Visit note: welding equipment hire firm, 14 depots

They want a six-axis arc welding robot to hire out to small fabrication shops, weekly or monthly. They and two sister firms would take most of a run of 300 a year. Operators change with every hire, and units come back knocked about.

**Work**
- Reach 1,500 mm from the base axis to the wrist centre.
- Payload 6 kg at the tool face, torch included, centre of mass on the last axis and within 100 mm of that face.
- At least 130°/s on the three main axes, 180°/s on the next two and 300°/s on the last.
- At least 280° of swing round the base. The torch must turn a full turn each way, for pipe joints.
- Repeatability 0.1 mm at the wire.

**Hire life**
- Torch cables fail first: they catch on customers' jigs, or twist until they break. This has to stop.
- Someone will drive the torch into a fixture, or an axis past its end. That should cost a cheap part, not a gear unit.
- One fitter must be able to change all the internal wiring in a shift without opening any gearing.
- Site power fails often. The arm must not drop, nor lose its position.
- Spatter and grinding dust everywhere: IP54.

**Fit**
- Their skids have four M16 anchors on 348 × 266 mm.
- Wire comes on ISO 544 spools, 15 kg, up to 300 mm across and 100 to 103 mm wide.
- The control cabinet stands apart; its drives put out 220 V.
- Wire, feeder and torch travel on the robot, in one crane lift. No more than 200 kg without wire.

**Money**
The arm with its welding gear, without cabinet and power source, should leave the works at €9,000 or less. How we make it, and who supplies what, is open.

The designer's answer:

**What full stretch asks of each axis**

Link lengths come first. A shoulder 170 mm ahead of the base axis, a 601 mm upper arm, and a forearm 700 mm long and 205 mm above the elbow axis give 170 + 601 + √(700² + 205²) = 1,500.4 mm. An upper arm of 600 mm would fall 0.6 mm short of the brief.

The worst static case is everything in line and level, with 6 kg at 100 mm past the tool face. I estimate 19 kg for the upper arm, 25 for the elbow with feeder, 10 for the forearm and 3.5 for the wrist. These masses are still to be weighed.

- Shoulder (J2): (19×0.30 + 25×0.73 + 10×1.08 + 3.5×1.42 + 6×1.57) × 9.81 ≈ 480 N m.
- Elbow (J3): (25×0.13 + 10×0.48 + 3.5×0.82 + 6×0.97) × 9.81 ≈ 164 N m.
- Wrist bend (J5): (3.5×0.09 + 6×0.245) × 9.81 ≈ 17.5 N m. Forearm roll (J4) sees the same when the wrist is bent square.
- Base (J1) carries no weight moment about its axis, but must swing about 67 kg m² of arm and payload, besides the turret. Reaching 148°/s in 0.2 s takes 67 × 12.9 ≈ 865 N m.

**Where the wire and feeder ride**

A 15 kg spool on the elbow would add about 15 × 0.13 × 9.81 = 19 N m to J3, beyond the 167 N m of its reducer. So the spool hangs on the turret, where it loads only J1. The feeder stays on the elbow, because that keeps the torch cable short. A 1.8 m conduit joins the two, locked at both ends, so arm motion doesn't pull wire off the spool.

The wire is live back to the spool. Spindle and cap are therefore acetal, the conduit fitting is plastic, and the feeder's foot is insulated. The guard's inside radius of 167 mm clears a 300 mm spool by 17 mm.

**Keeping the torch cable from catching and twisting**

A cable over the outside of the forearm is cheaper, but it is exactly what the jigs tear off. I run it along the J4 axis, between the prongs of a forked forearm and down into the hollow last axis, which has a 50 mm bore. It is 18 mm thick and lies between two swivels, so neither J4 nor J6 twists it. Its tightest bend is 54 mm, three diameters.

The wrist motors' leads share the J4 bore. They are coiled five turns round the power pin, so a full turn of J4 winds or opens the coil and twists each lead by only about 200° a metre.

**Main axes: bought reducers**

All motors are 220 V servos running near 3,000 rpm, each with a spring brake and an absolute encoder. A lithium cell in the base keeps the encoders counting when power fails.

| Axis | Motor | Ratio | Speed | Continuous / peak, N m |
|---|---|---|---|---|
| J1 | 1.5 kW | 121 | 148°/s | 460 / 1,150 |
| J2 | 2 kW | 121 | 148°/s | 600 / 1,500 |
| J3 | 750 W | 121 | about 149°/s | 167 / 412 |
| J4 | 400 W | 80 | 222°/s | 71 / 200 |
| J5 | 100 W | 80 | 222°/s | 18 / 43 |
| J6 | 100 W | 50 | about 359°/s | 8 / 15 |

J1 to J3 use cycloidal reducers with built-in main bearings, which saves a separate bearing at each joint. J1's is hollow for the cables; its motor stands behind the axis and drives it through a 26-tooth pinion. J4 and J5 use strain wave units with crossed-roller bearings, driven by toothed belts.

**The last axis: gears instead of a hollow unit**

A hollow strain wave unit would be simplest. The J4 unit, with its 55 mm bore, weighs 3.6 kg; one like it at the wrist would push J5 past 18 N m, and I expect it to cost more than gears. Instead, the J6 motor sits in the forearm and drives a belt down one prong, then a bevel pair and a spur pair: 76/16 × 30/15 × 95/18 = 50.

Gears bring backlash. An eccentric sleeve sets the spur mesh and shims set the bevel mesh, each to 0.02 mm. At the wire's tip, 83 mm off the axis with 10 mm of wire out of the nozzle, that is (0.02/38 + 0.02/12/5.28) × 83 = 0.070 mm, or 0.035 mm either way. The spur teeth have to be ground after hardening to hold it.

The belt passes the J5 axis, so the J6 motor also turns when the wrist bends. At J5's full speed that takes 37 × 4.75 = 176 rpm, which the controller has to add.

**Castings for 300 a year**

Die casting would need a costly die for each large link, spread over 300 pieces a year. Weldments would need much fitting for closed, curved housings. Sand casting suits the volume and the price. It asks for at least 1° of draft on the main walls, about 3 mm of stock on most milled faces, and cored insides.

Base and turret are ductile iron: they are stiff, and their mass sits low and near the J1 axis. Every casting beyond the shoulder is aluminium A356, since each kilogram there loads J2.

The upper arm stands on one side only. A two-sided arm would need a second bearing and aligned bores at each end. The price is twist: 44.5 kg × 9.81 × 0.158 m ≈ 69 N m, which in a closed box is only 69,000 / (2 × 132 × 60 × 8) ≈ 0.5 MPa of shear. At its waist, about 140 × 68 mm with 8 mm walls, the section modulus is about 100 cm³. J2's peak of 1,500 N m then gives 15 MPa, a quarter of the roughly 60 MPa that sand-cast A356-T6 bears in fatigue. The T6 temper still has to be specified.

Flat covers, motor plates and brackets are laser-cut sheet. Shafts, the J1 sleeve and the tool flange are turned. The cup that holds the torch swivel still is printed in PA12, because its flared, tapered shape would need a mould or much milling.

**Crashes and end stops**

The torch hangs on a bought collision mount whose switch stops the robot. On J1, a boss on the turret meets a 20 mm steel pin at 173°, past the working ±165°. A hard crash bends the pin, which is then renewed. J2 and J3 meet polyurethane buffers. J4 to J6 have no hard stops, only the controller's limits.

**Wiring that comes out made up**

Two sockets of different shells on the base can't be swapped. The cables rise through a 49 mm sleeve in J1 and loop under the motor hood, with at least 0.55 m free to twist: 165° over 0.55 m is 300° a metre. Two trunks go on through 34 mm holes to a plug block in the elbow. Their plugs pass the sleeve and every hole, so the trunks can be drawn out and replaced from the base; the leads to the J3 to J6 motors unplug at the block. Screwed keepers wedge slit grommets round the trunks.

**Build and service order**

The J1 reducer goes into the turret, and the turret onto the base. The J1 and J2 drives and the upper arm follow. The elbow is built on the bench, then bolted on; next come the forearm with its fork still empty, the wrist, whose J5 bearing cap and J6 trunnion go in from outside the fork, and the wrist motors. The harness goes in after the gearing is closed, which is why it can come out the same way. Feeder, spool and torch are last. The J1 to J3 reducers are greased through screw plugs. Two M12 eye holes in the turret and one M10 in the elbow take the slings.

**Check against the brief**

The model that follows doesn't yet have the J5 stop and the torch cable's guard asked for below. Both hold up its release, and the stop alters a casting.

- Reach: met, at 170 + 601 + 729.4 = 1,500.4 mm.
- Payload: J2 has 600 N m for 480. J3 has 167 for 164 and J5 18 for 17.5, so neither has a useful continuous margin at full stretch. To be tested with weighed parts; if they come out heavier, J3 needs a larger reducer and J5 a larger motor.
- Speeds: met, at 148, 148, 149, 222, 222 and 359°/s against 130, 180 and 300; J6 still makes over 300°/s while J5 bends at full speed.
- Swing and torch turn: met, 330° for 280° and ±450° for ±360°.
- Repeatability: to be tested; J6's play alone takes 0.035 mm either way.
- Torch cable: missed for catching, to be tested for wear. The swivels take the twist, but the cable's bow over the wrist lies open between the prongs, and it bends to three diameters. Before release it needs a cable rated for that bend in motion, and a flexible guard over the bow.
- Crash cost: missed for J5, which has no stop that gives way if the controller's limit fails; to be tested for the torch and J1 to J4. J5 needs a renewable stop pin like J1's, worked out to bend before the reducer suffers; it costs some upward travel, as the collision mount now ends only about 10 mm short of the forearm. J4 has nothing to strike: past its end it tears the five leads coiled round the power pin. At a guessed 500 N each and 12 mm radius they pull 5 × 500 × 0.012 = 30 N m, well under J4's 71. J6 has nothing to strike, and the swivel keeps its cables from twisting.
- One-shift rewiring, holding and position after a power cut: to be tested.
- IP54: to be tested. It relies on lip seals, O-rings, a foam strip under the hood and gasket compound under the covers.
- Anchors, spools and 220 V: met, by 18 mm holes on 348 × 266 mm, a 50 mm spindle for spools 100 to 103 mm wide, the guard's 17 mm of room, and 220 V motors. A small S200 spool would need a spacer.
- Mass: budget 161 kg; the link estimates above, with 38 kg for the base, 75 for the turret and 2 for the torch gear, reach 173 kg. Both are under 200; to be weighed.
- One lift: to be tested with a full spool; the three eyes are placed for the upright pose with the forearm level.
- Cost: not costed, so the €9,000 isn't shown; prices for castings, machining, bought parts and assembly have to be added up. Sand castings, the one-sided arm and the J6 gears serve it.

Weak spots still open: the conduit and the trunks' loops bow out beyond the upper arm, where they can still be hit; they need a guard or a closer path, not drawn so far. The conduit is too short for poses with the wrist in or under the base, so the controller must bar these. J6 is limited by its bevel teeth to 8 N m, though a load centred on its axis puts no weight moment on it.

design.py (build123d, millimetres) builds the pieces and their assembly, and ends with product, the parts list, where each made piece names the folder of its shop programs. Its other words: bodies: what moves as one, the first standing still; joins: how the copies of a body hold; joints: a tree, each at 0 in the pose drawn; couples: gears, screws, belts and cables; cables: drawn only; order: each copy with the way it comes from, and how far; show: about six seconds of the product at work; stands: false if it is held, hung or bolted down; mounted: what a wall, door or bench holds; yearly: how many are made in a year; spec: the ratings, loads, sizes and flows of such a product; drives: what moves each axis; tools: tool points with their payload. Part 1 of 5:

FILE: design.py
"""A six-axis hollow-wrist arc welding robot: 1500 mm reach, 6 kg payload.

J1 is the z axis and the arm reaches toward -x. An outline is a list of circles (u, v, radius) that a string is
wrapped round, anticlockwise; a negative radius is a hollow curve. A turned profile is a list of (radius, z).
"""

import math
from functools import cache
from typing import NamedTuple

from build123d import *


X, Y, Z = Vector(1, 0, 0), Vector(0, 1, 0), Vector(0, 0, 1)
ORIGIN = Vector(0, 0, 0)

# Axes
SHOULDER_FORWARD, SHOULDER_HEIGHT = 170, 400
UPPER_ARM_LENGTH, ELBOW_RISE, FOREARM_LENGTH, FLANGE_DROP = 601, 205, 700, 145
SHOULDER = Vector(-SHOULDER_FORWARD, 0, SHOULDER_HEIGHT)
ELBOW = SHOULDER + Z * UPPER_ARM_LENGTH
ROLL = ELBOW + Z * ELBOW_RISE
WRIST = ROLL - X * FOREARM_LENGTH

# Foundry and screws
DRAFT, STOCK = 1, 3
PITCH = {3: 0.5, 4: 0.7, 5: 0.8, 6: 1, 8: 1.25, 10: 1.5, 12: 1.75, 22: 1}
TAP_DRILL = {3: 2.5, 4: 3.3, 5: 4.2, 6: 5, 8: 6.8, 10: 8.5, 12: 10.2}
CLEARANCE = {3: 3.4, 4: 4.5, 5: 5.5, 6: 6.6, 8: 9, 10: 11, 12: 13.5}
CAP_HEAD = {3: (5.5, 2.5), 4: (7, 3), 5: (8.5, 4), 6: (10, 5), 8: (13, 6), 10: (16, 8), 12: (18, 10)}  # across, key
CAP, BUTTON, SUNK, GRUB = "ISO4762", "ISO7380", "ISO10642", "ISO4026"
SUNK_HEAD, DRILL_POINT, JOBBER_POINT = 2.24, 140, 118
SLIP, CLOSE = 0.04, 0.02  # play of a pilot or a reducer's spigot (the mean of h6 in H7), and of a small one that places a gear
SNUG, BOND = 0.012, 0.02  # interference of a bearing's pressed ring; play of an outer ring that is set in retaining compound
RUBBER_GRIP, SEAL_GRIP = 0.5, 0.25  # interference of a grommet, and of a rubber-covered seal in its bore
CORNER_GROOVE = 1.35  # the chamfer that squeezes an O-ring by a fifth, in parts of its cord
FIXTURE_HEAD = (16, 5)  # room for the head of a milling fixture's screw, under a finished face
STOP_LOCK, STOP_WALL, STOP_LOCK_AT = (6, 6), 8, {"J1": 6, "J3": 12}  # a stop pin's set screw (size, length), the wall that it stands in, and its distance from the pin's inner end
OUTLET_RING, OUTLET_SEAT = 8, (11, 1.2)  # an O-ring seals each grease outlet where it leaves its reducer: its bore; its seat, across and deep
ZERO_NOTCH = 8  # a gauge key this wide drops into two notches, one each side of a joint, when the axis is at zero


class Motor(NamedTuple):
    """An AC servo motor with brake and absolute encoder; its flange has the usual sizes of its frame."""

    name: str
    frame: int
    length: int
    flange: int
    pilot: int
    pilot_high: float
    circle: int
    screw: int
    shaft: int
    shaft_length: int
    end_screw: int
    kg: float
    torque: float


class Socket(NamedTuple):
    """A box receptacle to MIL-C-5015: its square flange, the pitch and size of its screws, its front thread and its body behind the flange."""

    flange: float
    thick: float
    pitch: float
    screw: int
    thread: float
    body: float


class Gear(NamedTuple):
    module: float
    teeth: int
    backlash: float


class Drive(NamedTuple):
    """A toothed belt on two pulleys: pitch, teeth of the motor's pulley, of the driven one, and of the belt."""

    pitch: int
    small: int
    large: int
    teeth: int


MOTOR_1 = Motor("1.5 kW, 130 frame", 130, 175, 12, 110, 6, 145, 8, 22, 55, 6, 8.0, 4.78)
MOTOR_2 = Motor("2 kW, 130 frame", 130, 210, 12, 110, 6, 145, 8, 22, 55, 6, 9.8, 6.37)
MOTOR_3 = Motor("750 W, 80 frame", 80, 138, 10, 70, 3, 90, 6, 19, 35, 6, 2.9, 2.39)
MOTOR_4 = Motor("400 W, 60 frame", 60, 133, 8, 50, 3, 70, 5, 14, 30, 5, 1.6, 1.27)
MOTOR_56 = Motor("100 W, 40 frame", 40, 100, 5, 30, 2.5, 46, 4, 8, 25, 3, 0.6, 0.32)
MOTOR_CORD = {MOTOR_1: 2, MOTOR_2: 2, MOTOR_3: 1}  # O-rings on the pilots of the motors that stand in grease
KEY = {14: (5, 2), 19: (6, 2.5), 22: (6, 2.5)}  # DIN 6885 keys: width, height over the shaft
PLUG_AT, PLUG_SIZE = (0.42, 0.88), 0.16  # a motor's power and encoder plugs, in parts of its length and of its frame
SHAFT_SHOULDER = 2  # over a motor's pilot
FLAT = {8: 0.7, 10: 1}  # depth of the driving flat on the small shafts
J1_PINION, J1_GEAR = Gear(1.5, 26, 0.08), Gear(1.5, 97, 0.08)
# The J6 spur teeth are ground after hardening, and the run-out that is left swings their backlash by 0.012; the bevel pair is bought lapped.
# Each mesh is set to 0.02 (the spur by the eccentric, then the bevel by two shims): 3 arc minutes at the flange, 0.035 either way at the wire's tip.
J6_PINION, J6_GEAR, FLANK_RUN_OUT = Gear(0.8, 18, 0.01), Gear(0.8, 95, 0.01), 0.008
BEVEL_PINION, BEVEL_WHEEL = Gear(0.8, 15, 0.01), Gear(0.8, 30, 0.01)
J4_BELT, J5_BELT, J6_BELT = Drive(5, 30, 48, 84), Drive(3, 20, 20, 250), Drive(3, 16, 76, 237)
BELT_WIDTH, PULLEY_WIDTH = 9, 12
J1_RATIO, J2_RATIO, J3_RATIO, J4_RATIO, J5_RATIO = 32.54, 121, 121, 50, 80

# Base; levels are heights over the floor
FOOT, FOOT_THICK, FOOT_CORNER, FOOT_RELIEF = 392, 22, 45, (124, 3)
ANCHOR_FAR, ANCHOR_NEAR, ANCHOR_HOLE, ANCHOR_SEAT, DOWEL_HOLE = 174, 133, 18, 33, 12  # for M16 anchor bolts
DRUM_R, DRUM_WALL, BASE_TOP = 175, 8, 129
BOX_BACK, BOX_HALF, BOX_TOP = 209, 100, 120
DECK_UNDER, J1_FACE, BOTTOM_RECESS, BOTTOM_COVER_D = 63, 81, 6, 328
J1_CARRIER_BORE, J1_SLEEVE_COLLAR = 66, 93  # the sleeve's collar seals in the reducer's bore
STOP_PIN, STOP_PIN_AT = (20, 50), Vector(DRUM_R + 12, 0, BOX_TOP - 22)  # the boss on the skirt meets it at 173 degrees either way; a crash bends it, and it is renewed
POWER_SOCKET, SIGNAL_SOCKET = Socket(69.85, 4, 55.6, 4, 63.5, 60.3), Socket(50.8, 3, 39.7, 3, 44.45, 41.3)  # shells 40 and 28: neither takes the other's plug
SOCKET_Y, SOCKET_Z, SOCKET_BACK, BOARD_Y, PLATE = (51, -12), 71, 13, -58, 3  # power socket, signal socket
BOARD, BOARD_HOLES, BOARD_THICK, STANDOFF = (72, 46), (64, 38), 1.6, 8
BOARD_STANDOFF_HOLE, BOARD_PLUG, BOARD_PEGS = 4.22, (-18, -15), [(-23.25, 12, 2.64), (23.25, 0, 2.64)]  # pegs of the cell's holder
WELL_FLOOR, DECK_HOLES = DECK_UNDER + 9, [(x, y) for x in (-80, 80) for y in (-110, 110)]  # the deck's holes take the screws of the milling fixture, and are plugged afterwards
DRAIN, TURRET_DRAINS = 7, [(x, y) for x in (112, 140) for y in (-72, 72)]  # the turret drains into the base's well, and the well to the outside
J1_OUTLET, GREASE_TUBE, GREASE_UNION_AT = (59, 60), 6, (5, -33)  # spent J1 grease leaves under the reducer (radius, angle), by a tube to the connector plate

# Turret
SKIRT_FOOT, SKIRT_TOP, TUB_TOP, TUB_HALF, TUB_FRONT, TUB_R, TUB_WALL = 131, 205, 304, 118, -62, 173, 6.5
NECK_HALF, NECK = 83, [(200, -86), (235, -80), (270, -88), (325, -122)]  # height, centre of the round front
SKIRT_ROOF, SKIRT_BLEND = [(DRUM_R, SKIRT_TOP - 2), (0, SKIRT_TOP + 10)], 5  # neck, tub and post are blended into the roof
TUB_STEP = -35  # the hood's face is milled behind this
J2_BUFFER, J2_FRONT_STOP = (25, 15, 8), 152  # across, long, stud; the arm's angle at which the front block stands square to it
J2_REAR_BLOCK, J2_FRONT_BLOCK = (-88, 338, -41, 362), [(0, 90), (0, 126), (16, 126), (45, 70)]  # met at 92 and 153 degrees; the front one, which lies under the barrel, as distance past the buffer, and radius
BUTTRESS = [(-76, 350, 4), (-76, 270, 10), (-42, 270, 4), (-42, 301, 2), (-56, 301, 10), (-56, 350, 4)]  # under the rear block, it ties the barrel to the tub's front wall: x, z, corner radius
# The robot is lifted as drawn, by three slings on DIN 580 eyes: M12 in the turret's post and lug, M10 in the elbow's front pad, which takes 600 N.
# Its centre of mass lies inside their triangle and 200 below it.
POST, POST_D = (-27, 1 - TUB_HALF), 34
EYE_LUG, EYE_LUG_FOOT = (-13, TUB_HALF), 274  # the eye turns clear of the hood and the J2 stop block, and the upper arm passes over the lug
STOP_BOSS_Z, STOP_BOSS_D, STOP_BOSS_REACH, RATING_PAD = 143, 22, 199, (168, 184, 16)  # the pad above the boss: from, to, half width
BARREL_R, BARREL_WALL, COVER_SEAM, BARREL_END = 103, 8, -85, 115
TAIL, TAIL_ANGLE = (56, -98, 47), -60
COVER_KNEE, COVER_END, COVER_BEVEL, COVER_WALL, COVER_EAR = -155, -186, 25, 4.5, 10
COVER_SCREW_R, COVER_SCREW_ANGLES, COVER_POCKET, COVER_BLEND = 93, (50, 180, 243), (5.5, 8), 6  # a screw's pocket: depth past its axis, half width
COVER_SEAT = (10, 1.5)  # the spot face under that screw's head: across, deep
HOOD_HALF, HOOD_BACK_R, HOOD_WALL, HOOD_EAR = 84, 172, 5.5, 7
HOOD_ROOF, HOOD_BEVEL = [(-125, 476), (-38, 476), (180, 388)], (24, 40)
HOOD_GAP, HOOD_LAND, HOOD_SEAL = 2, (5, 10, 16), 7  # its edge off the barrel; the land inside it (from, to, width)
BRACKET_FACE = -122
J1_SPIGOT, J1_CARRIER_D, J1_FLANGE, J1_TOP, J1_CEILING, TUB_FLOOR, J1_MOTOR_FACE = 182, 150, (222, 24), 155, 176, 190, 215
J1_TEETH_Z, PINION_POCKET, J1_SLEEVE, J1_OUTPUT_SEAL = (161, 173), 48, (55, 49, 204), (170, 10)  # sleeve: outside, bore, top; seal: outside, width
J2_MOTOR_FACE, J2_FLOOR, J2_SEAT, J2_SPIGOT, J2_FLANGE, J2_OUTPUT, J2_FACE = 38, 60, 84, 156, (186, 22), 130, 128
HARNESS_HOLE, TURRET_EXIT = 34, Vector(13, TUB_HALF, 243)  # the trunks' plugs pass it
GLAND, GLAND_CONE, GLAND_SQUEEZE, GLAND_SCREW_R = (60, 12), 43, 1.5, 26  # the keeper (across, thick) wedges its grommet shut: each trunk bears over 100 N
EARTH_LEAD = 4
J1_BUNDLE = [[(0, -16, 9), (-14, -10, 9), (-2, -3, 12), (-19, 0, EARTH_LEAD)], [(3, 15, 6), (-12, 9, 6), (13, 2, 9)]]  # power, then signal: x, y and diameter for J1, J2, the trunk and the earth lead
J1_LOOPS = [[(-22, -70, 410), (-46, -60, 385), (-48, 68, 425), (-28, 44, 400)], [(-10, 52, 440), (-46, 30, 360), (16, 61, 420)]]  # where each comes down again under the hood, and the top of its loop
TRUNKS, MOTOR_LEAD = [(-7, 0, J1_BUNDLE[0][2][2]), (5, 0, J1_BUNDLE[1][2][2]), (13, 0, EARTH_LEAD)], 6  # the two trunks and the earth lead in a grommet

# Upper arm, about the J2 axis
ARM_OUTLINE = [(0, 0, 106), (137, 97, -60), (-2312, 340, 2400), (283, 540, -200), (0, UPPER_ARM_LENGTH, 88), (-833, 350, -780)]
ARM_NEAR, ARM_PARTING, ARM_FAR, ARM_EDGE, ARM_WALL = 124, 158, 192, 10, 8
ARM_LOWER_BOSS, ARM_UPPER_BOSS, HUB_THICK = (102, 117), (84, 74), 18  # radius, face
HUB_WINDOW, HUB_COVER_D, HUB_COVER_THICK, HUB_COVER_SEAT, HUB_SCREW_R, JACKING_R = 122, 150, 6, 195, 68, 18
LUG_HALF, LUG_Z, LUG_FACE = 19, (108, 134), 98
J3_STOP, J3_LUG, J3_LUG_Y = 92, [(0, 70), (0, 112), (12, 112), (33, 70)], (91, 168)  # the elbow's buffer meets a lug either way; outline as distance past the buffer, and radius
GREASE_OUTLET_R = 33  # spent grease leaves J2 and J3 through the output, below the axis

# Elbow, about the J3 axis
J3_BOSS_R, J3_BOSS_NEAR, ELBOW_FAR = 86, -14, 72
J3_MOTOR_FACE, J3_FLOOR, J3_SEAT, J3_SPIGOT, J3_FLANGE, J3_OUTPUT, J3_FACE = 16, 32, 46, 122, (147, 18), 100, 86
J4_BARREL_R, J4_FRONT, J4_BACK, J4_SPIGOT, J4_FLANGE_THICK, J4_FACE = 80, -242, -42, 134, 13, -258
ELBOW_BOX_NEAR = [(-233, 150, 6), (-233, 100, 20), (-182, 39, 8), (-58, 39, 6), (-58, 150, 6)]
ELBOW_BOX_FAR = [(-235, 150, 6), (-235, 100, 20), (-208, 69, 20), (-58, 69, 6), (-58, 150, 6)]
ELBOW_BOX_Y, ELBOW_WALL, LEDGE_TOP = (-81, 88), 7, 98
WING_X, WING_Y, WING_Z, WING_FLOOR, LID_THICK = (-100, -37), (-155, 68), (147, 263), -90, 4
TOP_PADS_X, TOP_PADS_Z, J4_ZERO_BOSS = (-134, -64), 289, (14, 9, 4)  # boss: long, half width, over the barrel
EYE_BOSS = (26, 262)  # inside the barrel, under the front pad's lifting hole: across, foot
J3_PIN, J3_PIN_AT, J3_BUFFER = (20, 70), Vector(65, ELBOW_FAR - 28, 80), (30, 24)  # the stop pin and its polyurethane sleeve
ELBOW_COVER = [(-190, 122, 5), (-190, 56, 5), (-178, 43, 5), (-62, 43, 5), (-62, 122, 5)]
J4_BELT_X, J4_SHAFT_FRONT, J4_SLEEVE, J4_SLEEVE_END = -76, -202, (52, 50), -66
J4_SHAFT_PILOT, J4_PLATE_THICK, J4_PLATE_HALF, J4_PLATE_CORNER = 70, 6, (34.5, 44), 12  # the plate overlaps the motor's window wherever the belt sets it
J4_TRAVEL, J4_PLATE_PLAY = (2, 1), 0.5  # the plate slides so far out and in, and has this play on each side of its pocket
J4_FLOAT = 0.5  # room under the J4 shaft's bearing: the reducer places the shaft endwise, and the outer ring is bonded where it stands
CASE_WALL = 10  # of the barrel, round the belt case
CASE_FIXTURE_R = 57  # four holes in the belt case's floor take the screws of the milling fixture
ELBOW_ENTRY = Vector(-176, ELBOW_BOX_Y[1], 105)
J3_LEAD_X, J4_LEAD_X, J4_LEAD_Z, LEAD_HOLE = (-88, -114), (-146, -207), 134, {"J3": 18, "J4": 14}  # where the motors' leads enter the box; their plugs pass the holes
BLOCK_X, BLOCK_Y, BLOCK_Z = (-170, -82), (-40, -10), (47, 95)  # the plug block stands on the box's floor and faces the window
BLOCK_PLUG, LEAD_Y = 14, -47  # height and depth of its angled plugs; the plane of their leads
BLOCK_PLUGS = {"J3": [(-92, 66, 16), (-114, 66, 16)], "J4": [(-142, 84, 14), (-159, 84, 12)], "wrist": [(-121, 84, 20), (-97, 84, 20)]}  # power, then signal: x, z, width
TRUNK_PLUGS, TRUNK_PLUG_NOSE, TRUNK_PLUG_END = [(-157, 20, 18), (-137, 16, 15)], 7, -6  # on top of the block, power, then signal: x, width, height

# Forearm, about the wrist centre
NOSE_R = 63
FOREARM_OUTLINE = [(0, 0, NOSE_R), (68, -75, -35), (400, -1042, -1050), (411, 15, 6), (381, 77, 36), (325, -383, 499), (20, 283, -220)]
FOREARM_HALF, FOREARM_COVER, FORK_HALF, FORK_END, PRONG_WALL, RIM_WALL = 85, 3, 62.5, 205, 67.5, 6
FOREARM_SCREWS = [(-24, 50), (157, 82), (385, 104), (409, 17), (181, -5), (2, -56)]
ROOT_R, ROOT_FRONT, ROOT_PILOT = 76, 402, 90
KEEL = [(200, -27, 46), (260, -32, 30), (330, -44, 22), (408, -66, 18)]  # x, bottom, half width of the bottom
BRIDGE = [(116, -24, 4), (FORK_END + 4, -22, 5), (FORK_END + 4, -14, 5)]  # the keel's tip
BRIDGE_SLOT = 22  # half the width of the torch cable's way through it
FORK_WINDOW, FORK_PLATE_LAP = (40, 2, 72), (12, 6)  # the way for the key to the J4 screws (half width, sill, top) and the plate that shuts it
FORK_CABLE_Z, FORK_HOLE, FORK_NOTCH, SENSOR_AT, SENSOR_HOLE = -6, 24, 31, (-24, 20), 8  # the torch cable's and the sensor lead's ways through that plate
J5_ZERO_AT, ZERO_PIN = (-15, -54), 5  # with the near cover off, a pin passes through the prong into the wrist when J5 is at zero
PRONG_HOLE, WALL_HOLES = (110, 20), [(250, 33), (385, 35)]  # for the screws of the milling fixture; the prongs' are plugged afterwards
KEEL_RIBS, KEEL_RIB_SPAN = [(214, -9, 14), (300, 3, 21), (392, 8, 21)], (36, 78)  # under each belt chamber: x, z of its floor, depth at the keel; from y to y
PRY_NOTCH = (130, 10, 12)  # in the root's rim, to lever the forearm off its pilot: angle, across, deep
MOTOR_WALL, WRIST_PLATE_THICK, WRIST_MOTOR_Z, WRIST_BELT_Y, SHAFT_END = (50, 56), 5, 74, 77, 81
J5_OUTPUT_Y, J5_SEAT, J5_CAP_SEAT, J5_CAP_PILOT, HUB_BOSS_Y, J5_GENERATOR = 36, 60, 66, 46, 70, (48.3, 55.5)
J5_BEARINGS_Y, J5_SEAL, J5_RING_Y, J5_PLUGS = (56.5, 65), (10, 14, 3), 58.3, [(-11, -11), (-11, 11)]  # the cap's bearings, the seal between them, its O-ring, and the plugs to fill and vent by
SMALL_CORD, SMALL_GROOVE = 1.5, (2.4, 2)  # the O-rings of that cap and of the power pin; their groove is so much smaller than the bore, and so wide

# Wrist, about the wrist centre
HOUSING_R, HOUSING_TOP, HOUSING_FOOT, RETAINER_THICK = 59, -76, -118, 11
CHEEK_HALF, NEAR_CHEEK, FAR_CHEEK, CHEEK_TOP = 22.5, (-61, -29, 28), (26, J5_OUTPUT_Y, 40), 24  # y from, y to, head radius
RETAINER_NOTCH = (11, 4)  # each screw's head lies in a counterbore that opens through the rim
HOUSING_RIM, RETAINER_GAP = HOUSING_FOOT + 2, 0.3  # the bearing stands out of the housing and centres the retainer, which clamps it
J6_TEETH_Z, J6_BORE, J6_GEAR_BORE, J6_UPPER_SEAL = (-99, -90), 50, 52, 65
BEVEL_SHIM, WHEEL_SEAT, WHEEL_HUB, WHEEL_FIT = 0.5, -18, 14, 0.015  # each bevel gear stands on a shim; the wheel is shrunk on, and its fit bears 11 N m against a peak of 2.8
ECCENTRIC_D, ECCENTRIC_Z, THROW = 23, (-85.5, -16.5), 0.15  # the J6 shaft's bearings lie off this sleeve's centre; turning it sets the spur pair's mesh
PINION_D, TRUNNION_PILOT, PINION_SEATS = 10, 28, (59.5, 70, 75)  # the bevel pinion's shaft; where its front and rear bearing start, and the rear one ends
SWIVEL_TOP, SWIVEL_HEAD, SWIVEL_SCREW_X, J6_PLUG_X = -134, (22, 6), 50, 38.5  # the torch swivel's oval head (across, between centres) is kept from turning by an arm
SWIVEL_CUP, SWIVEL_WALL, SWIVEL_FLOOR, SWIVEL_EAR, SWIVEL_MOUTH = (50.4, 38), 1.5, 5, (12, 5), 56.5  # the arm is a cup that lines the hollow axis (across at top and foot), on two ears (half width, thick)
SWIVEL_THRUST, HOLDER_THREAD = (36, -80, -68), (22, 12)  # its collar runs in the collision mount (across, from, to); the torch holder's fine thread
FLANGE_BEARING_D = 70  # bore
FLANGE_BEARING_OD = 100  # outer diameter
FLANGE_BEARING_B = 13  # width
FLANGE_BEARING_PITCH = 84.2  # rollers' circle
FLANGE_BEARING_ROLLER = 4.9  # roller diameter, about
FLANGE_BEARING_SEAM = 100  # diameter at which the split shows
TOOL_FLANGE_D, TOOL_CIRCLE, TOOL_DOWEL = 75, 62, 4  # the tool flange: six M5 and a dowel
ADAPTER_D, ADAPTER_THICK, MOUNT_PILOT, MOUNT_BORE, NECK_KEY = 97, 15, 44, 26, (4, 1.4)
MOUNT = [(37.5, 0), (37.5, -10), (47.5, -38), (39, -88), (24, -90), (24, -98), (14, -108), (19, -112), (14, -115), (14, -126)]
POWER_PIN, TORCH_CABLE, WRIST_LEAD, SENSOR_LEAD, SENSOR_Y = 12, 18, 4.5, 3, -12  # cables through the hollow wrist
PIN_HEAD, PIN_TAIL = (24, -76, -56), (20, -268)  # the power pin's swivel: its head and its turning tail, along J4
PIN_SOCKET, PIN_CLAMP, PIN_SCREW_Z, PIN_RING = 32, 14, 7.6, 25  # its depth in the feeder, the slit clamp's length, the screw that also passes through its groove, its O-ring's depth
TORCH_ARCH = [(350, -8), (268, -15), (FORK_END, FORK_CABLE_Z), (151, 18), (88, 35), (32, 18), (-1, -52)]  # the torch cable's free bow, x and z
COIL_R, COIL_TURNS, COIL_X = 17, 5, (-74, -246)  # the wrist's leads are coiled round that tail, between two clamps
COIL_LEAN, COIL_EASE = 75, 21  # their angle to the axis, and the radius on which they turn into it
COIL_ANGLES = (53, 341, 125, 269, 197)  # power for J5 and J6, their encoders, the collision sensor
TORCH_D, TORCH_CLAMP, TORCH_KNEE, TORCH_BEND, TORCH_LEG, NOZZLE = 20, 23, -350, 31, 152, 60

# Welding gear
SHELF_X, SHELF_Y, SHELF_THICK = (-222, 108), (-45, 62), 5
FEEDER_X, FEEDER_OUTLET, FEEDER_INLET = 12, -76, 74  # the feeder's own sizes count from the middle of its feed rolls
FEEDER_MOTOR, FEEDER_GEARBOX = (154, 3, -18, 37, 58), (136, 8, -20, 12, 37)  # across, x, z, from y, to y
FEEDER_FRONT, FEEDER_BACK, FEEDER_BOTTOM, FEEDER_CASE_Y, FEEDER_WALL = -61, 57, -95, (-16, 14), 4  # the feed rolls' case
FEEDER_CHIN, FEEDER_SHOULDER, FEEDER_CROWN = 42, (18, 26), (76, 70)  # its corners: the lower ones' radius; height and radius of the upper ones and of the arch
FEEDER_COVER_Y, FEEDER_COVER_BACK, FEEDER_RIB, FEEDER_KNOB = -22, 48, (11, -40), (-46, -59, 18, 11)  # rib over the wire: across, front end; knob: x, z, across, high
FEEDER_FOOT_X, FEEDER_SOLE, FEEDER_RAIL, FEEDER_POST = (-75, 85), (-36, 52, 3), (2, 52, 15), (-50, 46, 2, 40)  # sole and rail: from y, to y, thick; post: x, x, y, y
FEEDER_TERMINAL, FEEDER_HINGE = (22, 8, 25, 9), (8, -10, 17)  # terminal: wide, thick, high, hole; hinge: across, from z, to z
SPOOL, SPOOL_R, SPOOL_WIDTH, SPOOL_BORE = Vector(174, -145, 448), 136, 100, 52
SPINDLE_D, SPINDLE_END = 50, SPOOL_WIDTH - 2  # for ISO 544 spools: bore 50.5 to 53, 100 to 103 wide, up to 300 across
CAP_GUIDE, CAP_PIN, CAP_PIN_R, BRAKE_SEAT = (30, 26), (4, 20), 20, 81  # the cap slides in the spindle, and a pin keeps it from turning
BRAKE_SPRING = {"wire": 2, "outer": 16, "active_coils": 4, "free_length": 24, "fitted_length": 20}  # 60 N on the felt; the cap's screw sets it
FELT, FELT_GAP, FELT_BORE = 5, 4.4, 48  # the spool's drag washer, free and fitted; its bore grips the cap
BRACKET_THICK, GUIDE_THICK, GUIDE_ANGLE, GUIDE_REACH, GUIDE_WIDTH, GUIDE_LEG, GUIDE_EYE = 8, 5, 48, 212, 50, 150, 108
GUARD_R, GUARD_THICK, GUARD_Y, GUARD_ARC, CLIP_ANGLES, GUARD_SCREW_Y = 170, 3, (-247, -145), (30, 321), (0, 180), -157
GUARD_NOTCH = (28, 42)  # the way out for the wire: width that is left, angle
CLIP_WIDTH, CLIP_THICK, CLIP_FOOT, CLIP_LEG = 24, 5, 32, 31
CONDUIT, FITTING_PLATE = 11, (56, 40, 4)
FITTING_THREAD, FITTING_END, FITTING_TOP = 12, -15, 12  # the fitting's lower end
CONDUIT_NOSE, CONDUIT_GROOVE, CONDUIT_SLEEVE, CONDUIT_SEAT = (10, 9), (8, 3.2, 4.5), (12.5, 14), 18  # each end: nose, the groove for its lock screw (across, wide, depth in the seat), crimp
CONDUIT_ARCH = [(383, -208, 704), (460, -105, 776), (575, 58, 773), (690, 219, 785), (757, 317, 874), (755, 369, 1010), (664, 368, 1126), (538, 311, 1179), (429, 209, 1194), (331, 96, 1200),
                (204, 17, 1206)]  # 1.8 m long; how far it bows to the far side


# ---------------------------------------------------------------- shapes


def facing(at, up):
    """The plane at a point that looks along an axis."""
    return Plane(origin=at, x_dir=Y if abs(up.X) > 0.9 else X, z_dir=up)


def side(y=0):
    """The plane at y in which u is x and v is z."""
    return facing(Y * y, -Y)


def level(z=0):
    return facing(Z * z, Z)


def across(x=0):
    """The plane at x in which u is y and v is z."""
    return facing(X * x, X)


def polar(r, angle):
    return r * math.cos(math.radians(angle)), r * math.sin(math.radians(angle))


def spots(centre, axis, points):
    """Points (u, v) round a centre, in the plane square to an axis."""
    u, v = (Y, Z) if axis.X else (X, Z) if axis.Y else (X, Y)
    return [centre + u * a + v * b for a, b in points]


def ring(centre, axis, r, count, start=0):
    return spots(centre, axis, [polar(r, start + 360 * k / count) for k in range(count)])


def four(u, v):
    return [(u, v), (-u, v), (-u, -v), (u, -v)]


def oblong(u0, v0, u1, v1, r):
    return [(u0 + r, v0 + r, r), (u1 - r, v0 + r, r), (u1 - r, v1 - r, r), (u0 + r, v1 - r, r)]


def rounded(corners):
    """The outline of a polygon (u, v, corner radius)."""
    circles = []
    for before, (u, v, r), after in zip([corners[-1], *corners], corners, [*corners[1:], corners[0]]):
        a, b = Vector(u - before[0], v - before[1]).normalized(), Vector(after[0] - u, after[1] - v).normalized()
        r = math.copysign(r, a.cross(b).Z)
        centre = Vector(u, v) + Z.cross(a + b) * (r / (1 + a.dot(b)))
        circles.append((centre.X, centre.Y, r))
    return circles


def wrap(outline, plane=Plane.XY, inset=0):
    """The face inside an outline."""
    circles = [(Vector(u, v), r - inset) for u, v, r in outline]
    normals = []
    for (a, ra), (b, rb) in zip(circles, [*circles[1:], circles[0]]):
        turn = math.atan2((b - a).Y, (b - a).X) - math.acos((ra - rb) / (b - a).length)
        normals.append(Vector(math.cos(turn), math.sin(turn)))
    edges = []
    for k, (centre, r) in enumerate(circles):
        come, go, (ahead, r_ahead) = normals[k - 1], normals[k], circles[(k + 1) % len(circles)]
        sweep = math.copysign(math.atan2(come.cross(go).Z, come.dot(go)) * math.copysign(1, r) % math.tau, r)
        edges.append(Edge.make_three_point_arc(centre + come * r, centre + come.rotate(Axis.Z, math.degrees(sweep / 2)) * r, centre + go * r))
        edges.append(Edge.make_line(centre + go * r, ahead + go * r_ahead))
    return plane * Face(Wire(edges))


def prism(outline, plane, to, inset=0):
    """An outline drawn straight from its plane to a level on the plane's axis."""
    axis = Vector(*map(abs, plane.z_dir))
    return Solid.extrude(wrap(outline, plane, inset), axis * (to - plane.origin.dot(axis)))


def drafted(outline, plane, *ends, angle=DRAFT, inset=0):
    """An outline that narrows from the parting plane to each of these levels."""
    axis, halves = Vector(*map(abs, plane.z_dir)), []
    for end in ends:
        face, way = wrap(outline, plane, inset), axis * (end - plane.origin.dot(axis))
        halves.append(Solid.extrude_taper(face if face.normal_at().dot(way) > 0 else -face, way, angle))
    return halves[0].fuse(*halves[1:]) if halves[1:] else halves[0]


def rod(d, start, end, draft=0):
    """A round bar from one point to another; with draft it narrows."""
    start, way = Vector(start), Vector(end) - Vector(start)
    plane = Plane(start, z_dir=way)
    if draft:
        return Solid.make_cone(d / 2, d / 2 - way.length * math.tan(math.radians(draft)), way.length, plane)
    return Solid.make_cylinder(d / 2, way.length, plane)


def block(x0, x1, y0, y1, z0, z1):
    return Solid.make_box(x1 - x0, y1 - y0, z1 - z0, Plane((x0, y0, z0)))


def turned(profile, plane=Plane.XY):
    face = Face(Wire.make_polygon([plane.from_local_coords((r, 0, z)) for r, z in profile]))
    return Solid.revolve(face, 360, Axis(plane.origin, plane.z_dir))


def steps(*rows):
    """A turned profile's side from rows of (diameter, from z, to z)."""
    return [point for d, z0, z1 in rows for point in ((d / 2, z0), (d / 2, z1))]


def broken(profile, size=0.5):
    """A closed, anticlockwise profile with a chamfer on each square outside corner."""
    out = []
    for before, here, after in zip([profile[-1], *profile], profile, [*profile[1:], profile[0]]):
        a, b = Vector(here) - Vector(before), Vector(after) - Vector(here)
        if here[0] > 0 and a.normalized().cross(b.normalized()).Z > 0.99 and min(a.length, b.length) > 2.2 * size:
            out += [tuple(Vector(here) - a.normalized() * size)[:2], tuple(Vector(here) + b.normalized() * size)[:2]]
        else:
            out.append(here)
    return out


def edges_at(shape, axis, value):
    return shape.edges().filter_by(lambda e: all(abs((e @ t).dot(axis) - value) < 0.01 for t in (0, 0.4, 1)))


def tooth_angle(gear, r, teeth=None, shift=0):
    """Half the angle that an involute tooth of 20 degrees takes at a radius."""
    teeth, pressure = teeth or gear.teeth, math.radians(20)
    pitch_r = gear.module * teeth / 2
    rolled = math.acos(min(pitch_r * math.cos(pressure) / r, 1))
    thick = gear.module * (math.pi / 2 + 2 * shift * math.tan(pressure)) - gear.backlash
    return math.degrees(thick / (2 * pitch_r) + math.tan(pressure) - pressure - math.tan(rolled) + rolled)


def gear_face(gear, z):
    """A spur gear's outline, with a tooth on +x."""
    pitch_r = gear.module * gear.teeth / 2
    root, tip, step = pitch_r - 1.25 * gear.module, pitch_r + gear.module, 360 / gear.teeth
    foot = max(root + 0.3 * gear.module, pitch_r * math.cos(math.radians(20)))
    edges = []
    for k in range(gear.teeth):
        def at(r, hand, more=0, turn=k * step):
            return Vector(*polar(r, turn + hand * (tooth_angle(gear, r) + more)), z)
        spread = math.degrees(0.2 * gear.module / root)
        edges += [Edge.make_line(at(root, -1, spread), at(foot, -1)),
                  Edge.make_three_point_arc(at(foot, -1), at(pitch_r, -1), at(tip, -1)),
                  Edge.make_line(at(tip, -1), at(tip, 1)),
                  Edge.make_three_point_arc(at(tip, 1), at(pitch_r, 1), at(foot, 1)),
                  Edge.make_line(at(foot, 1), at(root, 1, spread)),
                  Edge.make_line(at(root, 1, spread), at(root, -1, spread, (k + 1) * step))]
    return Face(Wire(edges))


def centres(a, b):
    return a.module * (a.teeth + b.teeth) / 2


def belt_radii(drive):
    return drive.small * drive.pitch / math.tau, drive.large * drive.pitch / math.tau


def belt_centres(drive):
    """The distance of the pulleys at which the belt is taut."""
    (r1, r2), span = belt_radii(drive), drive.teeth * drive.pitch / 2
    for _ in range(30):
        lean = math.asin((r1 - r2) / span)
        span = (drive.teeth * drive.pitch - r1 * (math.pi + 2 * lean) - r2 * (math.pi - 2 * lean)) / (2 * math.cos(lean))
    return span


# ---------------------------------------------------------------- machined features


class Bore(NamedTuple):
    """A round pocket or face, from its mouth down. fit: finished to H7, with a lead-in.

    cored: the diameter that is open already; floor: a smaller one, where only the floor has stock further in.
    """

    name: str
    mouth: Vector
    up: Vector
    d: float
    depth: float
    cored: float = 0
    fit: bool = False
    lead: float = 0.5
    floor: float = 0

    def solids(self):
        r = self.d / 2
        mouth = [(r, -self.lead), (r + self.lead, 0)] if self.fit and self.lead else [(r, 0)]
        return [turned([(0, -self.depth), (r, -self.depth), *mouth, (0, 0)], facing(self.mouth, self.up))]


class Pad(NamedTuple):
    """A flat face between two corners, milled from `stock` above it. Without a corner radius the cutter runs out along `run`."""

    name: str
    low: tuple
    high: tuple
    up: Vector
    stock: float
    corner: float = 0
    run: Vector = X

    def solids(self):
        plane = facing((Vector(self.low) + Vector(self.high)) / 2, self.up)
        u, v, _ = map(abs, plane.to_local_coords(Vector(self.high)))
        face = wrap(oblong(-u, -v, u, v, self.corner), plane) if self.corner else Face.make_rect(2 * u, 2 * v, plane)
        return [Solid.extrude(face, self.up * self.stock)]


class Holes(NamedTuple):
    """Drilled holes: depth of the full diameter; tap and its depth; sink: countersink's diameter; flat: no drill point; jobber: blind, by a jobber drill."""

    name: str
    points: list
    up: Vector
    d: float
    depth: float
    tap: int = 0
    thread: float = 0
    sink: float = 0
    flat: bool = False
    ream: bool = False
    jobber: bool = False

    def solids(self):
        r = self.d / 2
        point = 0 if self.flat else r / math.tan(math.radians((JOBBER_POINT if self.jobber else DRILL_POINT) / 2))
        mouth = [(r, -self.thread), (self.tap / 2, -self.thread), (self.tap / 2, 0)] if self.tap else [(r, r - self.sink / 2), (self.sink / 2, 0)] if self.sink else [(r, 0)]
        return [turned([(0, -self.depth - point), (r, -self.depth), *mouth, (0, 0)], facing(p, self.up)) for p in self.points]


def tapped_holes(name, points, up, size, thread):
    return Holes(name, points, up, TAP_DRILL[size], thread + 2 * PITCH[size], size, thread)


def zero_notch(at, up, out):
    """A zero notch in the rim of a face: its inner end lies at `at`, and it opens toward `out`."""
    floor, half = at - up * ZERO_NOTCH, up.cross(out) * (ZERO_NOTCH / 2)
    return Pad("zero notch", tuple(floor - half), tuple(floor + half + out * 12), up, ZERO_NOTCH, 3.5)


def stop_block(centre, angle, hand, start, corners):
    """The outline of a block whose face lies `start` past a ray from the centre; hand: 1 anticlockwise. corners: (distance past the face, radius)."""
    points = [centre + Vector(r, hand * (start + past)).rotate(Axis.Z, angle) for past, r in corners]
    return rounded([(p.X, p.Y, 4) for p in points[::hand]])


def machine(features):
    """Cuts the features from the piece that is being built."""
    for feature in features:
        add(feature.solids(), mode=Mode.SUBTRACT, clean=False)


class Screws(NamedTuple):
    """A set of screws in the robot's frame. points: where the heads bear; grip: from there to the tapped piece."""

    size: int
    length: int
    up: Vector
    points: list
    grip: float
    head: str = CAP

    def seen(self, place, down):
        """The points, so far under the heads, and the axis, as a piece at that place has them."""
        frame = Plane(place)
        return [frame.to_local_coords(p - self.up * down) for p in self.points], frame.to_local_coords(frame.origin + self.up)

    def tapped(self, place=Location(), through=0):
        thread = through + 2 * PITCH[self.size] if through else math.ceil(self.length - self.grip + 1.5 * PITCH[self.size])
        return tapped_holes(f"M{self.size} holes", *self.seen(place, self.grip), self.size, thread)

    def clear(self, place=Location(), start=0, end=None, back=False):
        """Clearance holes from start to end under the heads; back: drilled from the far side."""
        end = self.grip if end is None else end
        points, up = self.seen(place, end if back else start)
        sink = SUNK_HEAD * self.size if self.head == SUNK and not start else 0
        return Holes(f"holes for M{self.size}", points, -up if back else up, CLEARANCE[self.size], end - start + 0.3, sink=sink)

    def recess(self, place, depth):
        return Holes(f"counterbores for M{self.size}", *self.seen(place, -depth), CAP_HEAD[self.size][0] + 0.5, depth, flat=True)

    def threads(self, place):
        holes = self.tapped(place)
        return [{"male": False, "d": self.size, "pitch": PITCH[self.size], "from": p, "to": p - holes.up * holes.thread} for p in holes.points]

    def copies(self):
        return [Location(facing(p, self.up)) * make_screw(self.head, self.size, self.length) for p in self.points]


# ---------------------------------------------------------------- places


def along(at, up, turn=0):
    """The place of a round piece: its z along `up`, turned about it."""
    return Location(facing(at, up)) * Rot(0, 0, turn)


def belt_place(motor, driven, up):
    """A belt's place: its x runs from the motor's pulley to the driven one."""
    return Location(Plane(motor, x_dir=driven - motor, z_dir=up))


AT_SHOULDER, AT_ELBOW, AT_WRIST = Pos(SHOULDER), Pos(ELBOW), Pos(WRIST)
J1_OFFSET, J6_OFFSET = centres(J1_PINION, J1_GEAR), centres(J6_PINION, J6_GEAR)
J1_MOTOR_AT = Vector(J1_OFFSET, 0, J1_MOTOR_FACE)
J4_MOTOR_AT = ROLL + Vector(WING_FLOOR, -belt_centres(J4_BELT), 0)
J5_MOTOR_AT = WRIST + Vector(math.sqrt(belt_centres(J5_BELT) ** 2 - WRIST_MOTOR_Z ** 2), MOTOR_WALL[1], WRIST_MOTOR_Z)
J6_MOTOR_AT = WRIST + Vector(math.sqrt(belt_centres(J6_BELT) ** 2 - WRIST_MOTOR_Z ** 2), -MOTOR_WALL[1], WRIST_MOTOR_Z)
APEX = WRIST - Y * J6_OFFSET  # of the bevel pair
FLANGE = WRIST - Z * FLANGE_DROP
TORCH_WAY = Vector(math.sin(math.radians(TORCH_BEND)), 0, -math.cos(math.radians(TORCH_BEND)))
TORCH_TIP = WRIST + Z * TORCH_KNEE + TORCH_WAY * TORCH_LEG
GUIDE_WAY = Vector(polar(1, GUIDE_ANGLE)[0], 0, polar(1, GUIDE_ANGLE)[1])
GUIDE_BACK = BRACKET_FACE - BRACKET_THICK
SPOOL_AXIS = Vector(SPOOL.X, 0, SPOOL.Z)
GUIDE_EYE_AT = SPOOL_AXIS + GUIDE_WAY * GUIDE_REACH + Y * (GUIDE_BACK - GUIDE_EYE)
SHELF_TOP = ELBOW.Z + LEDGE_TOP + SHELF_THICK

# A motor's z runs along its shaft, and its plugs lie on its +x side.
J1_MOTOR = along(J1_MOTOR_AT, -Z, 180)
J2_MOTOR = along(SHOULDER + Y * J2_MOTOR_FACE, Y, -TAIL_ANGLE)
J3_MOTOR = along(ELBOW + Y * J3_MOTOR_FACE, Y, 180)
J4_MOTOR = along(J4_MOTOR_AT, X, -90)
J5_MOTOR, J6_MOTOR = along(J5_MOTOR_AT, Y, 180), along(J6_MOTOR_AT, -Y, 180)
J1_REDUCER, J2_REDUCER, J3_REDUCER = Location(), along(SHOULDER, Y), along(ELBOW, Y)
J4_UNIT, J5_UNIT, J6_INPUT, J6_SHAFT = along(ROLL, X), along(WRIST, Y), along(WRIST, -Y), Pos(APEX)
J4_DRIVE = belt_place(J4_MOTOR_AT + X * (J4_BELT_X - WING_FLOOR), ROLL + X * J4_BELT_X, X)
J5_DRIVE = belt_place(J5_MOTOR_AT + Y * (WRIST_BELT_Y - MOTOR_WALL[1]), WRIST + Y * WRIST_BELT_Y, Y)
J6_DRIVE = belt_place(J6_MOTOR_AT - Y * (WRIST_BELT_Y - MOTOR_WALL[1]), WRIST - Y * WRIST_BELT_Y, -Y)
CONNECTOR_PLATE = along(Vector(BOX_BACK, 0, SOCKET_Z), X)
SOCKETS = [CONNECTOR_PLATE * Pos(y, 0, PLATE) for y in SOCKET_Y]
BATTERY_BOARD = along(Vector(BOX_BACK + PLATE - STANDOFF, BOARD_Y, SOCKET_Z), -X, 90)
STANDOFFS = [BATTERY_BOARD * Pos(u / 2, v / 2, -STANDOFF) for u, v in four(*BOARD_HOLES)]
HUB_FLOOR = {"J2": J2_FACE + HUB_THICK + STOCK, "J3": J3_FACE + HUB_THICK + STOCK}
EARTH_LUGS = [along(Vector(*polar(65, 20), DECK_UNDER), -Z, -20), along(ELBOW + Vector(-147, ELBOW_BOX_Y[1] - ELBOW_WALL, 85), -Y, 90),
              along(SHOULDER + Vector(-28, HUB_FLOOR["J2"], 0), Y)]  # base, elbow and upper arm, on faces masked from paint
GREASE_ELBOW, GREASE_UNION = along(Vector(*polar(*J1_OUTLET), DECK_UNDER), -Z), CONNECTOR_PLATE * Pos(*GREASE_UNION_AT)
OUTLETS = [along(Vector(*polar(*J1_OUTLET), J1_FACE), Z), *(along(centre + Vector(0, face, -GREASE_OUTLET_R), -Y) for centre, face in ((SHOULDER, J2_FACE), (ELBOW, J3_FACE)))]
HUB_COVERS = [along(centre + Y * HUB_COVER_SEAT, Y) for centre in (SHOULDER, ELBOW)]
GROMMETS = [along(TURRET_EXIT, Y), *(cover * Pos(0, 0, HUB_COVER_THICK) for cover in HUB_COVERS), along(ELBOW + ELBOW_ENTRY, Y)]
GLANDS = [place * Rot(0, 0, turn) for place, turn in zip(GROMMETS, (0, 0, 0, -45))]
J2_BUFFERS = [along(SHOULDER + Vector(hand * LUG_HALF, LUG_FACE + 11, sum(LUG_Z) / 2), X * hand) for hand in (1, -1)]
ELBOW_SIDE = along(ELBOW + Y * (ELBOW_BOX_Y[0] + 1), -Y)
CASE_LID = along(ELBOW + X * WING_X[1], X)
FORK_PLATE = along(WRIST + X * (FORK_END - 0.75), -X, 180)
NEAR_COVER, FAR_COVER = along(WRIST - Y * FOREARM_HALF, -Y), along(WRIST + Y * (FOREARM_HALF + FOREARM_COVER), -Y)
SHELF = Pos(0, 0, SHELF_TOP - SHELF_THICK)
FEEDER = Pos(FEEDER_X, 0, ROLL.Z)
CONDUIT_FITTING = Location(Plane(GUIDE_EYE_AT, x_dir=Y, z_dir=GUIDE_WAY))
CONDUIT_ENDS = [CONDUIT_FITTING * Pos(0, 0, FITTING_TOP), FEEDER * Location(Plane(X * FEEDER_INLET, x_dir=Z, z_dir=X))]  # the lock screw of each lies on its +x side
BRACKET = along(SPOOL_AXIS + Y * BRACKET_FACE, -Y)
GUIDE = along(SPOOL_AXIS + Y * GUIDE_BACK, -Y, GUIDE_ANGLE)
SPINDLE = along(SPOOL, -Y)
BRAKE_WASHER = SPINDLE * Pos(0, 0, BRAKE_SEAT + BRAKE_SPRING["fitted_length"])
CLIPS = [GUIDE * Rot(0, 0, angle) * Pos(GUARD_R, 0, GUIDE_THICK) for angle in CLIP_ANGLES]
GUARD = along(SPOOL_AXIS + Y * GUARD_Y[1], -Y, GUARD_ARC[0])
ADAPTER = Pos(FLANGE)
COLLISION_MOUNT = Pos(FLANGE - Z * ADAPTER_THICK)
TORCH_HOLDER = COLLISION_MOUNT * Pos(0, 0, MOUNT[-1][1])


def on(place, x=0, y=0, z=0):
    """A point of a piece, in the robot's frame."""
    return Plane(place).from_local_coords((x, y, z))


def motor_plugs(motor):
    """The middles of the power and the encoder plug, and their size."""
    size = max(PLUG_SIZE * motor.frame, 9)
    return [Vector((motor.frame + size) / 2, hand * 0.17 * motor.frame, -part * motor.length) for hand, part in zip((-1, 1), PLUG_AT)], size


def motor_screws(motor, place, length, count=4):
    half = motor.circle / 2 / math.sqrt(2)
    return Screws(motor.screw, length, -Plane(place).z_dir, [on(place, u, v, -motor.flange) for u, v in four(half, half)[:: 4 // count]], motor.flange)


def end_screw(size, length, place, z, grip):
    """The countersunk screw that holds a pulley or gear on its shaft's end."""
    return Screws(size, length, Plane(place).z_dir, [on(place, z=z)], grip, SUNK)


def socket_screws(socket, place):
    return Screws(socket.screw, 2 * socket.screw, X, [on(place, u, v, socket.thick) for u, v in four(socket.pitch / 2, socket.pitch / 2)], socket.thick)


def gland_screws(*places):
    return Screws(4, 18, Y, [on(place, hand * GLAND_SCREW_R, 0, GLAND[1]) for place in places for hand in (1, -1)], GLAND[1])


def conduit_screw(end):
    """The set screw whose tip stands in the groove of a conduit's end."""
    floor, _, depth = CONDUIT_GROOVE
    return Screws(3, (CONDUIT_SEAT - floor) // 2, Plane(end).x_dir, [on(end, CONDUIT_SEAT / 2, 0, -depth)], 0, GRUB)


def pin_screw(centre, up, pin):
    """The set screw that keeps a stop pin in its hole."""
    size, length = STOP_LOCK
    return Screws(size, length, up, [centre + up * (pin[0] / 2 + length)], 0, GRUB)


J4_PLATE_SLOTS, WRIST_PLATE_SLOTS = four(14, 36.5), four(36, 8)
BRACKET_HOLES = [(x, z) for x in (52, 102) for z in (277, 292)]
RETAINER_SEAT = HOUSING_FOOT - RETAINER_THICK + RETAINER_NOTCH[1]
LID_SCREWS = [(y, ELBOW_RISE + z) for y in (-146, -58, 59) for z in (-49, 49)]

HOOD_SCREWS = [(x, y) for x in (5, 100) for y in (-HOOD_HALF - 12, HOOD_HALF + 12)]

# Cap screws are grade 12.9. All screws are set with medium thread locker, and plugs with thread sealant.
SCREWS = {
    "J1 case screw": Screws(10, 40, -Z, ring(Z * (SKIRT_FOOT - J1_FLANGE[1]), Z, 102, 8, 22.5), J1_FLANGE[1]),
    "J1 carrier screw": Screws(10, 35, -Z, ring(Z * DECK_UNDER, Z, 59, 9), J1_FACE - DECK_UNDER),
    "J1 sleeve screw": Screws(5, 12, -Z, ring(Z * (DECK_UNDER - 4), Z, 41, 4, 45), 4),
    "J1 motor screw": motor_screws(MOTOR_1, J1_MOTOR, 25),
    "J1 pinion screw": end_screw(6, 16, J1_MOTOR, MOTOR_1.shaft_length + 4.3, 4.3),
    "J1 grease plug": Screws(8, 8, Z, spots(Z * TUB_FLOOR, Z, [(-25, -55), (-25, 55)]), 0, GRUB),
    "Deck plug": Screws(8, 8, Z, spots(Z * WELL_FLOOR, Z, DECK_HOLES), 0, GRUB),
    "Stop pin screw": pin_screw(STOP_PIN_AT + Z * STOP_LOCK_AT["J1"], X, STOP_PIN),  # behind the connector plate
    "Base earth screw": Screws(5, 10, -Z, [on(EARTH_LUGS[0], z=1)], 1),
    "Bottom cover screw": Screws(5, 10, -Z, ring(Z * (BOTTOM_RECESS - 2), Z, 156, 6, 30), 2, BUTTON),
    "Connector plate screw": Screws(4, 12, X, [on(CONNECTOR_PLATE, u, v, PLATE) for u, v in four(90, 39)], PLATE, BUTTON),
    "Power socket screw": socket_screws(POWER_SOCKET, SOCKETS[0]),
    "Socket screw": socket_screws(SIGNAL_SOCKET, SOCKETS[1]),
    "Board screw": Screws(3, 6, -X, [on(BATTERY_BOARD, u / 2, v / 2, BOARD_THICK) for u, v in four(*BOARD_HOLES)], BOARD_THICK, BUTTON),
    "Hood screw": Screws(5, 14, Z, spots(Z * (TUB_TOP + HOOD_EAR), Z, HOOD_SCREWS), HOOD_EAR, BUTTON),
    "J2 case screw": Screws(8, 35, Y, ring(SHOULDER + Y * (J2_SEAT + J2_FLANGE[1]), Y, 86, 16, 11.25), J2_FLANGE[1]),
    "J2 output screw": Screws(10, 35, Y, ring(SHOULDER + Y * (J2_FACE + HUB_THICK), Y, 51, 16, 11.25), HUB_THICK),
    "J2 motor screw": motor_screws(MOTOR_2, J2_MOTOR, 25),
    "J2 input screw": Screws(6, 35, Y, [on(J2_MOTOR, z=MOTOR_2.shaft_length + 24)], 24),
    "J2 grease plug": Screws(8, 8, Z, [SHOULDER + Vector(x, J2_FLOOR - 6, BARREL_R - 7) for x in (-30, 0)], 0, GRUB),
    "J2 drain plug": Screws(8, 8, Y, [SHOULDER + Vector(0, HUB_FLOOR["J2"], -GREASE_OUTLET_R)], 0, GRUB),
    "J3 drain plug": Screws(8, 8, Y, [ELBOW + Vector(0, HUB_FLOOR["J3"], -GREASE_OUTLET_R)], 0, GRUB),
    "Arm earth screw": Screws(5, 10, Y, [on(EARTH_LUGS[2], z=1)], 1),
    "Shoulder cover screw": Screws(5, 20, -Y, spots(SHOULDER + Y * (COVER_SEAM - COVER_EAR), Y, [polar(COVER_SCREW_R, a) for a in COVER_SCREW_ANGLES]), COVER_EAR),
    "Lower hub screw": Screws(4, 14, Y, ring(on(HUB_COVERS[0], z=HUB_COVER_THICK), Y, HUB_SCREW_R, 4, 45), HUB_COVER_THICK, BUTTON),
    "Upper hub screw": Screws(4, 14, Y, ring(on(HUB_COVERS[1], z=HUB_COVER_THICK), Y, HUB_SCREW_R, 4, 45), HUB_COVER_THICK, BUTTON),
    "Turret gland screw": gland_screws(GLANDS[0]),
    "Lower gland screw": gland_screws(GLANDS[1]),
    "Upper gland screw": gland_screws(GLANDS[2]),
    "Elbow gland screw": gland_screws(GLANDS[3]),
    "J3 case screw": Screws(6, 30, Y, ring(ELBOW + Y * (J3_SEAT + J3_FLANGE[1]), Y, 67.5, 16, 11.25), J3_FLANGE[1]),
    "J3 output screw": Screws(10, 35, Y, ring(ELBOW + Y * (J3_FACE + HUB_THICK), Y, 36, 6), HUB_THICK),
    "J3 motor screw": motor_screws(MOTOR_3, J3_MOTOR, 20),
    "J3 input screw": Screws(6, 35, Y, [on(J3_MOTOR, z=MOTOR_3.shaft_length + 24)], 24),
    "J3 grease plug": Screws(8, 8, -Y, spots(ELBOW + Y * (J3_MOTOR_FACE + FIXTURE_HEAD[1] + 3), Y, [(0, 49), (0, -49)]), 0, GRUB),
    "J3 pin screw": pin_screw(ELBOW + J3_PIN_AT + Y * STOP_LOCK_AT["J3"], Z, J3_PIN),  # under the feeder's shelf
    "Elbow cover screw": Screws(4, 8, -Y, [on(ELBOW_SIDE, u, v, 2) for u, v in ((-183, 114), (-183, 62), (-70, 50), (-70, 114))], 2, BUTTON),
    "Plug block screw": Screws(4, 16, -Z, [ELBOW + Vector(x, BLOCK_Y[0] + 11, BLOCK_Z[0] - 6.5) for x in (-135, -155)], 6.5, BUTTON),
    "Elbow earth screw": Screws(5, 8, -Y, [on(EARTH_LUGS[1], z=1)], 1),
    "J4 flange screw": Screws(4, 18, -X, ring(ROLL + X * (J4_FRONT - 8), X, 75, 12, 15), 8),
    "J4 output screw": Screws(6, 50, -X, spots(WRIST + X * ROOT_FRONT, X, [polar(62, a) for a in (60, 90, 120, 210, 240, 300, 330)]), FOREARM_LENGTH + J4_FACE - ROOT_FRONT),
    "J4 shaft screw": Screws(4, 12, X, ring(ROLL + X * (J4_SHAFT_FRONT + 6), X, 42, 6), 6),
    "J4 pulley screw": Screws(3, 20, X, ring(ROLL + X * (WING_FLOOR + 14), X, 31.8, 4, 45), 14),
    "J4 plate screw": Screws(5, 14, X, spots(J4_MOTOR_AT + X * J4_PLATE_THICK, X, J4_PLATE_SLOTS), J4_PLATE_THICK),
    "J4 motor screw": motor_screws(MOTOR_4, J4_MOTOR, 14),
    "J4 end screw": end_screw(5, 14, J4_MOTOR, MOTOR_4.shaft_length + 3.5, 3.5),
    "Case plug": Screws(6, 6, -Y, [ROLL + Vector(-70, WING_Y[0] + 1, 0)], 0, GRUB),  # a hook goes in here to pull the J4 belt taut
    "Lid screw": Screws(4, 12, X, [on(CASE_LID, u, v, LID_THICK) for u, v in LID_SCREWS], LID_THICK, SUNK),
    "Fork plate screw": Screws(4, 10, -X, spots(WRIST + Vector(FORK_END - 2.75, 0, sum(FORK_WINDOW[1:]) / 2), X, four(FORK_WINDOW[0] + 6, 30)), 2, BUTTON),
    "Near prong plug": Screws(6, 6, -Y, spots(WRIST - Y * (PRONG_WALL + 1), Y, [PRONG_HOLE]), 1, GRUB),
    "Far prong plug": Screws(6, 6, Y, spots(WRIST + Y * (PRONG_WALL + 1), Y, [PRONG_HOLE]), 1, GRUB),
    "J5 output screw": Screws(4, 16, -Y, spots(WRIST + Y * FAR_CHEEK[0], Y, [polar(33, a) for a in range(-30, 211, 40)]), FAR_CHEEK[1] - FAR_CHEEK[0]),
    "J5 cap screw": Screws(4, 18, Y, ring(WRIST + Y * HUB_BOSS_Y, Y, 39, 6), HUB_BOSS_Y - J5_SEAT, SUNK),
    "J5 grease plug": Screws(4, 5, Y, spots(WRIST + Y * HUB_BOSS_Y, Y, J5_PLUGS), 0, GRUB),
    "J5 motor screw": motor_screws(MOTOR_56, J5_MOTOR, 10, 2),
    "J6 motor screw": motor_screws(MOTOR_56, J6_MOTOR, 10, 2),
    "J5 plate screw": Screws(4, 12, Y, spots(J5_MOTOR_AT + Y * WRIST_PLATE_THICK, Y, WRIST_PLATE_SLOTS), WRIST_PLATE_THICK),
    "J6 plate screw": Screws(4, 12, -Y, spots(J6_MOTOR_AT - Y * WRIST_PLATE_THICK, Y, WRIST_PLATE_SLOTS), WRIST_PLATE_THICK),
    "J5 end screw": end_screw(3, 10, J5_MOTOR, MOTOR_56.shaft_length + 2.5, 2.5),
    "J6 end screw": end_screw(3, 10, J6_MOTOR, MOTOR_56.shaft_length + 2.5, 2.5),
    "J5 pulley screw": end_screw(3, 10, J5_UNIT, SHAFT_END + 2.5, 2.7),
    "J5 generator screw": Screws(3, 10, -Y, [on(J5_UNIT, z=J5_GENERATOR[0])], 3.2, SUNK),
    "J6 pulley screw": end_screw(4, 12, J6_INPUT, SHAFT_END + 3, 3.2),
    "Trunnion screw": Screws(4, 14, -Y, spots(WRIST + Y * (NEAR_CHEEK[0] - 6), Y, four(17.5, 8)), 6),
    "Bevel wheel screw": end_screw(3, 10, J6_SHAFT, -6, 3),
    "Eccentric lock screw": Screws(4, 4, -Y, [APEX + Vector(THROW, (CLOSE - ECCENTRIC_D) / 2 - 4, -50)], 0, GRUB),
    "Retainer screw": Screws(4, 16, -Z, ring(WRIST + Z * RETAINER_SEAT, Z, 54.5, 8, 22.5), HOUSING_RIM - RETAINER_SEAT),
    "J6 grease plug": Screws(5, 5, Z, ring(WRIST + Z * HOUSING_TOP, Z, J6_PLUG_X, 2), 0, GRUB),
    "Swivel arm screw": Screws(4, 14, Z, ring(WRIST + Z * (HOUSING_TOP + SWIVEL_EAR[1]), Z, SWIVEL_SCREW_X, 2), SWIVEL_EAR[1], BUTTON),
    "Flange screw": Screws(4, 35, -Z, ring(FLANGE + Z * 7, Z, 30, 6, 30), 24.5),
    "Adapter screw": Screws(5, 16, -Z, ring(FLANGE - Z * 9, Z, TOOL_CIRCLE / 2, 6), 9),
    "Mount screw": Screws(4, 20, -Z, ring(on(COLLISION_MOUNT, z=MOUNT[1][1]), Z, TOOL_CIRCLE / 2, 6, 30), -MOUNT[1][1]),
    "Torch clamp screw": Screws(4, 14, -Y, [on(TORCH_HOLDER, 19, -7, -8)], 7.75),
    "Near cover screw": Screws(4, 12, -Y, [on(NEAR_COVER, u, v, FOREARM_COVER) for u, v in FOREARM_SCREWS], FOREARM_COVER, SUNK),
    "Far cover screw": Screws(4, 12, Y, [on(FAR_COVER, u, v) for u, v in FOREARM_SCREWS], FOREARM_COVER, SUNK),
    "Shelf screw": Screws(5, 14, Z, spots(Vector(ELBOW.X + 35, 15, SHELF_TOP), Z, four(35, 18)), SHELF_THICK, SUNK),
    "Feeder screw": Screws(5, 14, -Z, spots(Vector(FEEDER_X, sum(FEEDER_RAIL[:2]) / 2, SHELF_TOP - SHELF_THICK), Z, four(60, 17)), SHELF_THICK, SUNK),
    "Pin clamp screw": Screws(5, 20, -Y, [on(FEEDER, FEEDER_OUTLET + PIN_CLAMP / 2, -10, PIN_SCREW_Z)], 10.75),
    "Fitting lock screw": conduit_screw(CONDUIT_ENDS[0]),
